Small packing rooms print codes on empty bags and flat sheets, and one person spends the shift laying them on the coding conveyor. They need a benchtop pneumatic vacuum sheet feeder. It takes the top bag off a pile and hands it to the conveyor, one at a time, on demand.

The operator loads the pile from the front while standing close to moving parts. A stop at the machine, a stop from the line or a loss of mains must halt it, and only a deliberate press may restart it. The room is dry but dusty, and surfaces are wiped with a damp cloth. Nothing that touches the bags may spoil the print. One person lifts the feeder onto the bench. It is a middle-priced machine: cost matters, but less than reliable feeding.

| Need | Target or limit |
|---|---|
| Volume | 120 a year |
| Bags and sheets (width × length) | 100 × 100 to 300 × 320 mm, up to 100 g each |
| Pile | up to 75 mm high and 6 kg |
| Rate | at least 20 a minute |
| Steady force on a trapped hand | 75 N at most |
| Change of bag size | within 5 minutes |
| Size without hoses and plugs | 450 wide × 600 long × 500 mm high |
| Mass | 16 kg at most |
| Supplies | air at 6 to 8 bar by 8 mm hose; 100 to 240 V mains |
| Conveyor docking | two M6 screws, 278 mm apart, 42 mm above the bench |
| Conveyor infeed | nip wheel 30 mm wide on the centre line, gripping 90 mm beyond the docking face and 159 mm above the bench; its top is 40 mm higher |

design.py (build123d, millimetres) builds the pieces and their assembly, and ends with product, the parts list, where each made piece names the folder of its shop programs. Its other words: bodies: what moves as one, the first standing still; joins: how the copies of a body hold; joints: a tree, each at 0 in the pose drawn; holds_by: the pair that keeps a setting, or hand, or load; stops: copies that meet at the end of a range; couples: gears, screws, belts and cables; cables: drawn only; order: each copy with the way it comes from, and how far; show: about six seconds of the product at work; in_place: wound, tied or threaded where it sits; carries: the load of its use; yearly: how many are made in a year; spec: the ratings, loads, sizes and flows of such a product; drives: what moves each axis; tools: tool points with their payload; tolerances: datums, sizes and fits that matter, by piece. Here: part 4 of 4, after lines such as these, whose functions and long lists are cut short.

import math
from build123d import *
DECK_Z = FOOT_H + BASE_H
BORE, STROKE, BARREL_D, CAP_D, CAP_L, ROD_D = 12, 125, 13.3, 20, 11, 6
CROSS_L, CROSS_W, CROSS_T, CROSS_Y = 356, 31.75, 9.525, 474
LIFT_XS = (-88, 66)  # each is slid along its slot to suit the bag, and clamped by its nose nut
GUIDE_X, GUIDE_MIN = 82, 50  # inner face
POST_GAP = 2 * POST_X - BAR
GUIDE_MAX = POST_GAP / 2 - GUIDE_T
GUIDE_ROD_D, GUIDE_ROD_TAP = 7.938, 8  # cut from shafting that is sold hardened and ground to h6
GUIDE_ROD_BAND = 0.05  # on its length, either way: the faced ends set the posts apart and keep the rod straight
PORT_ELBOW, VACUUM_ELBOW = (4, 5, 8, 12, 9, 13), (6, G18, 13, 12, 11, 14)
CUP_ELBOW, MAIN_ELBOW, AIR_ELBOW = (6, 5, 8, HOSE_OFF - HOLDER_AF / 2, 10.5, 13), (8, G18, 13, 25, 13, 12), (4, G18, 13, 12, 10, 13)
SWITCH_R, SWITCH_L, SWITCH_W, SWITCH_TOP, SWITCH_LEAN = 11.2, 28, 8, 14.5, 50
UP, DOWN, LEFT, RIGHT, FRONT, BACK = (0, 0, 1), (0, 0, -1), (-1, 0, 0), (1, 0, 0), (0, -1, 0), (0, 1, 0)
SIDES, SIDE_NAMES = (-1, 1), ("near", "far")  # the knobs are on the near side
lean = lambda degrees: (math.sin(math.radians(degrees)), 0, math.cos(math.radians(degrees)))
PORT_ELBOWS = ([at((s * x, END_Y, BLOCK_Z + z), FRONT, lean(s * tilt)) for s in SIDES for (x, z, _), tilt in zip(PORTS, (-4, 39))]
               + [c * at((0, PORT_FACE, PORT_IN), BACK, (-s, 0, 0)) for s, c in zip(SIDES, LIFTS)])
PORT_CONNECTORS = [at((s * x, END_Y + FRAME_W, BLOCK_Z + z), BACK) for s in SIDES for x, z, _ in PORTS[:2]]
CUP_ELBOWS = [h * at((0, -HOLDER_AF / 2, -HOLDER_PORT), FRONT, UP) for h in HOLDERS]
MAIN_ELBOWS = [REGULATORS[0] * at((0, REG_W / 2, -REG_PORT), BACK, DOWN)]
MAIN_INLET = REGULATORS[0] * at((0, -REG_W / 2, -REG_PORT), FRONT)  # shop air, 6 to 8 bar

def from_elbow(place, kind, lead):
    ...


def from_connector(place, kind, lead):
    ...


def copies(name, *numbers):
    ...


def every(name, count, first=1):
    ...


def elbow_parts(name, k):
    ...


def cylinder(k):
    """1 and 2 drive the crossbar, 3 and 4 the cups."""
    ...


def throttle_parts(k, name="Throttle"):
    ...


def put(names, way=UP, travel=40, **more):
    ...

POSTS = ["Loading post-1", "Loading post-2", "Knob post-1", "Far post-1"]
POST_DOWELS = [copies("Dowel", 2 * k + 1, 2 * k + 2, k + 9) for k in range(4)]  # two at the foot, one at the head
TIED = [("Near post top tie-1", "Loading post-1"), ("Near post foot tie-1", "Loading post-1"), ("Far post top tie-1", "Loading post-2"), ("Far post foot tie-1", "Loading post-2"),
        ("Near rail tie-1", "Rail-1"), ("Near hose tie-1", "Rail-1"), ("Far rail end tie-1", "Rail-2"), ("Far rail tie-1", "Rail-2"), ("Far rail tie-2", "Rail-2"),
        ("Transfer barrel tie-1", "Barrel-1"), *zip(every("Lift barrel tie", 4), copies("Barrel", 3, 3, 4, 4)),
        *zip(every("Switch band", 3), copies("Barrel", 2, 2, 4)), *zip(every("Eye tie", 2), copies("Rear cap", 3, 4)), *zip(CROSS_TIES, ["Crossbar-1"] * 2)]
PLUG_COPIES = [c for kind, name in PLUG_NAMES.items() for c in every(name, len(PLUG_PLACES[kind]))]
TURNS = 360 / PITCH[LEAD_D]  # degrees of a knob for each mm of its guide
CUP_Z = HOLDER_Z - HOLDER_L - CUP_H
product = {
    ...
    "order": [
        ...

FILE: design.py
        put("Earth screw-1", DOWN), put("Toothed washer-1"), put("Earth nut-1"), put("Earth lug-1"), put("Toothed washer-2"), put("Earth nut-2"),
        put(["Power supply-1", "Dump valve-1", *every("Ejector", 2), *copies("Y piece", 3, 5)]), put("Y piece-4"),
        put(every("Dump valve screw", 2), DOWN), put([*every("Supply screw", 2), *every("Ejector screw", 4), "Stack screw-2", "Y screw-1"]),
        {"group": "controller", "steps": [put("Control board-1"), put(PLUG_COPIES, UP, 15), put(every("Spacer", 4), DOWN), put(every("Board screw", 4))]},
        put("@controller"), put(every("Spacer nut", 4), DOWN),  # in service it comes out through the near side
        {"group": "sensor", "steps": [put("Sensor bracket-1"), put("Stack sensor-1"), put("Sensor nut-1"), put("Sensor nut-2", DOWN)]}, put("@sensor"), put(every("Bracket screw", 2)),
        {"group": "top", "steps": [
            put("Deck-1"), put("Sensor window-1", DOWN), put(copies("Side bar", 3, 4), DOWN), put("Manifold-1", DOWN), put(every("Deck screw", 4) + copies("Centre screw", 2, 3)),
            *[put([f"Axis valve-{k}", f"Axis valve coil-{k}"], DOWN) for k in (1, 2)], put(["Vacuum valve-1", "Vacuum valve coil-1"], DOWN), put(every("Valve screw", 6), DOWN),
            *[step for post, dowels in zip(POSTS, POST_DOWELS) for step in ({"group": post.lower(), "steps": [put(post), put(dowels[:2], DOWN), put(dowels[2])]}, put(f"@{post.lower()}"))],
            put(every("Post screw", 4), DOWN)]},
        put("@top", UP, 70), put(every("Deck screw", 4, 5) + ["Centre screw-1"]),
        put("Loading panel-1", FRONT), put(every("Panel screw", 6, 13), FRONT), put("Delivery panel-1", BACK), put(every("Panel screw", 6, 19), BACK),
        {"group": "service", "steps": [
            put("Service panel-1"), put(["Mains inlet-1", "Line socket-1", "Stop button-1", "Start button-1", "Throttle port-1", "Exhaust silencer-1", *every("Grommet", 4)], RIGHT), put(every("Inlet screw", 2), RIGHT),
            put(["Socket nut-1", *every("Inlet nut", 2), *every("Button nut", 2), *every("Bulkhead nut", 2)], LEFT), put("Inlet boot-1", LEFT), {"put": ["Boot tie-1"], "in_place": "tied"},
            put(throttle_parts(1, "Down throttle"), RIGHT)]},
        put("@service", RIGHT, 50), put(every("Panel screw", 6, 7), RIGHT), put("Side panel-1", LEFT), put(every("Panel screw", 6), LEFT),
        put("Hatch-1", DOWN), put(every("Hatch screw", 4), DOWN),  # once the valves' hoses and leads are plugged in through it
        *[put(elbow_parts("Port elbow", k), FRONT) for k in (1, 2, 3, 4)], *[put(elbow_parts("Vacuum elbow", k), FRONT) for k in (1, 2)],
        *[{"group": f"{side} guide", "steps": [*slider, put(f"Slide bush-{k}", (s, 0, 0)), put(f"{side.title()} guide-1", (s, 0, 0)), put(f"Lead nut-{k}", (-s, 0, 0)),
                                               put([f"Slider screw-{k}", *every("Nut screw", 2, 2 * k - 1)], (-s, 0, 0), 60)]}
          for k, side, s, slider in zip((1, 2), SIDE_NAMES, SIDES, ([put("Long slider-1"), put("End bush-1", RIGHT)], [put("Slider-1")]))],
        {"group": "wall", "steps": [put("Wall-1"), put("@near guide", LEFT, 160), put("@far guide", RIGHT, 130), put("Guide rod-1", LEFT, 330)]},
        put("@wall", FRONT, 30), put(every("Wall screw", 6), FRONT, 15), put("Guide rod screw-1", LEFT), put("Guide rod screw-2", RIGHT),
        put(copies("Post bush", 3, 4), RIGHT), put(every("Lead screw", 2), LEFT, 360), put(copies("Post bush", 1, 2), LEFT), put(every("Bush screw", 4), BACK, 15), put(every("Felt washer", 2), LEFT),
        *[put([f"Knob hub-{k}", f"Knob-{k}"], LEFT) for k in (1, 2)], put(every("Set screw", 2), UP, 8),
        put(every("Rail", 2)), put(every("Rail screw", 4)),
        # The near track is tightened against its shoulder, and the far one once the crossbar has been run to and fro
        *[put([f"Track-{k}", f"Carriage-{k}"]) for k in (1, 2)], put(copies("Track screw", 1, 2, 3, 4, 7, 8, 9, 10)),
        put(copies("Track screw", 5, 6, 11, 12), aside={"Carriage-1": [0, -STROKE, 0], "Carriage-2": [0, -STROKE, 0]}),
        put(every("Clevis foot", 2)), put(every("Clevis screw", 4)),
        *[step for k in (1, 2) for step in ({"group": f"transfer {k}", "steps": [put(cylinder(k)), put(f"Rod nut-{k}", BACK, 20)]}, put(f"@transfer {k}"))],
        put(every("Pivot pin", 2), RIGHT), put(every("E-clip", 2), UP, 15),
        put("Crossbar-1", BACK, 60), put(every("Carriage screw", 8)),  # the rods are turned into it until both end their strokes together
        put(every("Nose washer", 2)), *[put(cylinder(k), UP, 60) for k in (3, 4)], put(every("Nose nut", 2), DOWN), put(every("Lock nut", 2), DOWN), put(every("Cup holder", 2), DOWN), put(every("Cup", 2), DOWN),
        *[put(elbow_parts("Cup elbow", k), FRONT, 15) for k in (1, 2)],
        put(every("Lower hose block", 2) + every("Upper hose block", 2), LEFT, 25), put(every("Clamp cap", 4), RIGHT, 20), put(every("Clamp screw", 8), RIGHT), put(every("Hose bush", 2), UP, 20),
        put(copies("Reed switch", 1, 2), lean(SWITCH_LEAN)), put("Reed switch-3", LEFT),
        *[put(throttle_parts(k), UP if k < 5 else BACK) for k in range(1, 7)], *[put(elbow_parts("Port elbow", k), BACK) for k in (5, 6)],
        put("Y piece-1"), put("Y piece-2"), put("Stack screw-1"), put("Union elbow-1", LEFT), put("Union screw-1", LEFT),
        put(every("Regulator strap", 2), DOWN), put(every("Strap screw", 4), DOWN),
        *[put([f"{part}-{k}" for part in ("Regulator body", "Regulator knob", "Bowl", "Filter element", "Drain")], DOWN) for k in (1, 2)], put(every("Regulator nut", 2)),
        put(["Air inlet-1", "Air connector-1"], FRONT, 15), put(elbow_parts("Main elbow", 1), BACK, 15), put(elbow_parts("Air elbow", 1), BACK, 15),
        put("Cable clip-1", RIGHT), {"put": [tie for tie, _ in TIED] + ["Bundle tie-1"], "in_place": "tied"},
    ],
    "show": [
        {"move": {"near setting": LIFT_XS[0] + LIFT_XS[1], "lower knob": 10 * TURNS, "upper knob": 10 * TURNS}, "seconds": 1.2},
        {"move": {"transfer": -STROKE}, "seconds": 0.9},
        {"move": {"near lift": CUP_Z - DECK_Z - 2, "far lift": CUP_Z - DECK_Z - 2}, "seconds": 0.9},
        {"move": {"near lift": 0, "far lift": 0}, "seconds": 0.9},
        {"move": {"transfer": 0}, "seconds": 0.9},
        {"move": {"near setting": 0, "lower knob": 0, "upper knob": 0}, "seconds": 1.2},
    ],
    "tolerances": {"Guide rod": {"datums": [[GUIDE_ROD_D / 3, 0, -POST_GAP / 2], [GUIDE_ROD_D / 2, 0, 0]], "features": [{"at": [GUIDE_ROD_D / 3, 0, POST_GAP / 2], "place": GUIDE_ROD_BAND}]}},
    "carries": [{"on": ["Deck-1"], "newtons": 60}],
    "spec": {"size": [400, 510, 435], "grams": 14000, "volts": 230, "watts": 20,
             # The conveyor that docks on the two M6 holes takes the bag in a nip at the shelf's height, 90 beyond the delivery face, and draws it off the stack
             "mates": [["Regulator body-1", "G1/8"], ["Dock block-1", "M6"], ["Dock block-2", "M6"]],
             "work": [{"drive": f"{level} knob", "by": "finger", "out": f"{side} width", "travel": round(GUIDE_MAX - GUIDE_MIN), "newtons": 10} for side, level in (("near", "lower"), ("far", "upper"))],
             "flows": [{"of": "air", "bar": 6, "in": from_connector(MAIN_INLET, MAIN_ELBOW, -9)[1], "out": from_elbow(MAIN_ELBOWS[0], MAIN_ELBOW, -12)[1], "bore": 2},
                       {"of": "air", "bar": 6, "in": from_connector(PORT_CONNECTORS[0], PORT_ELBOW, -8)[1], "out": from_elbow(PORT_ELBOWS[0], PORT_ELBOW, -10)[1], "bore": 1.5},
                       {"of": "air", "bar": 0.85, "in": (LIFT_XS[1], CROSS_Y, CUP_Z + 5), "out": from_elbow(CUP_ELBOWS[1], CUP_ELBOW, -10)[1], "bore": 2}]},
}
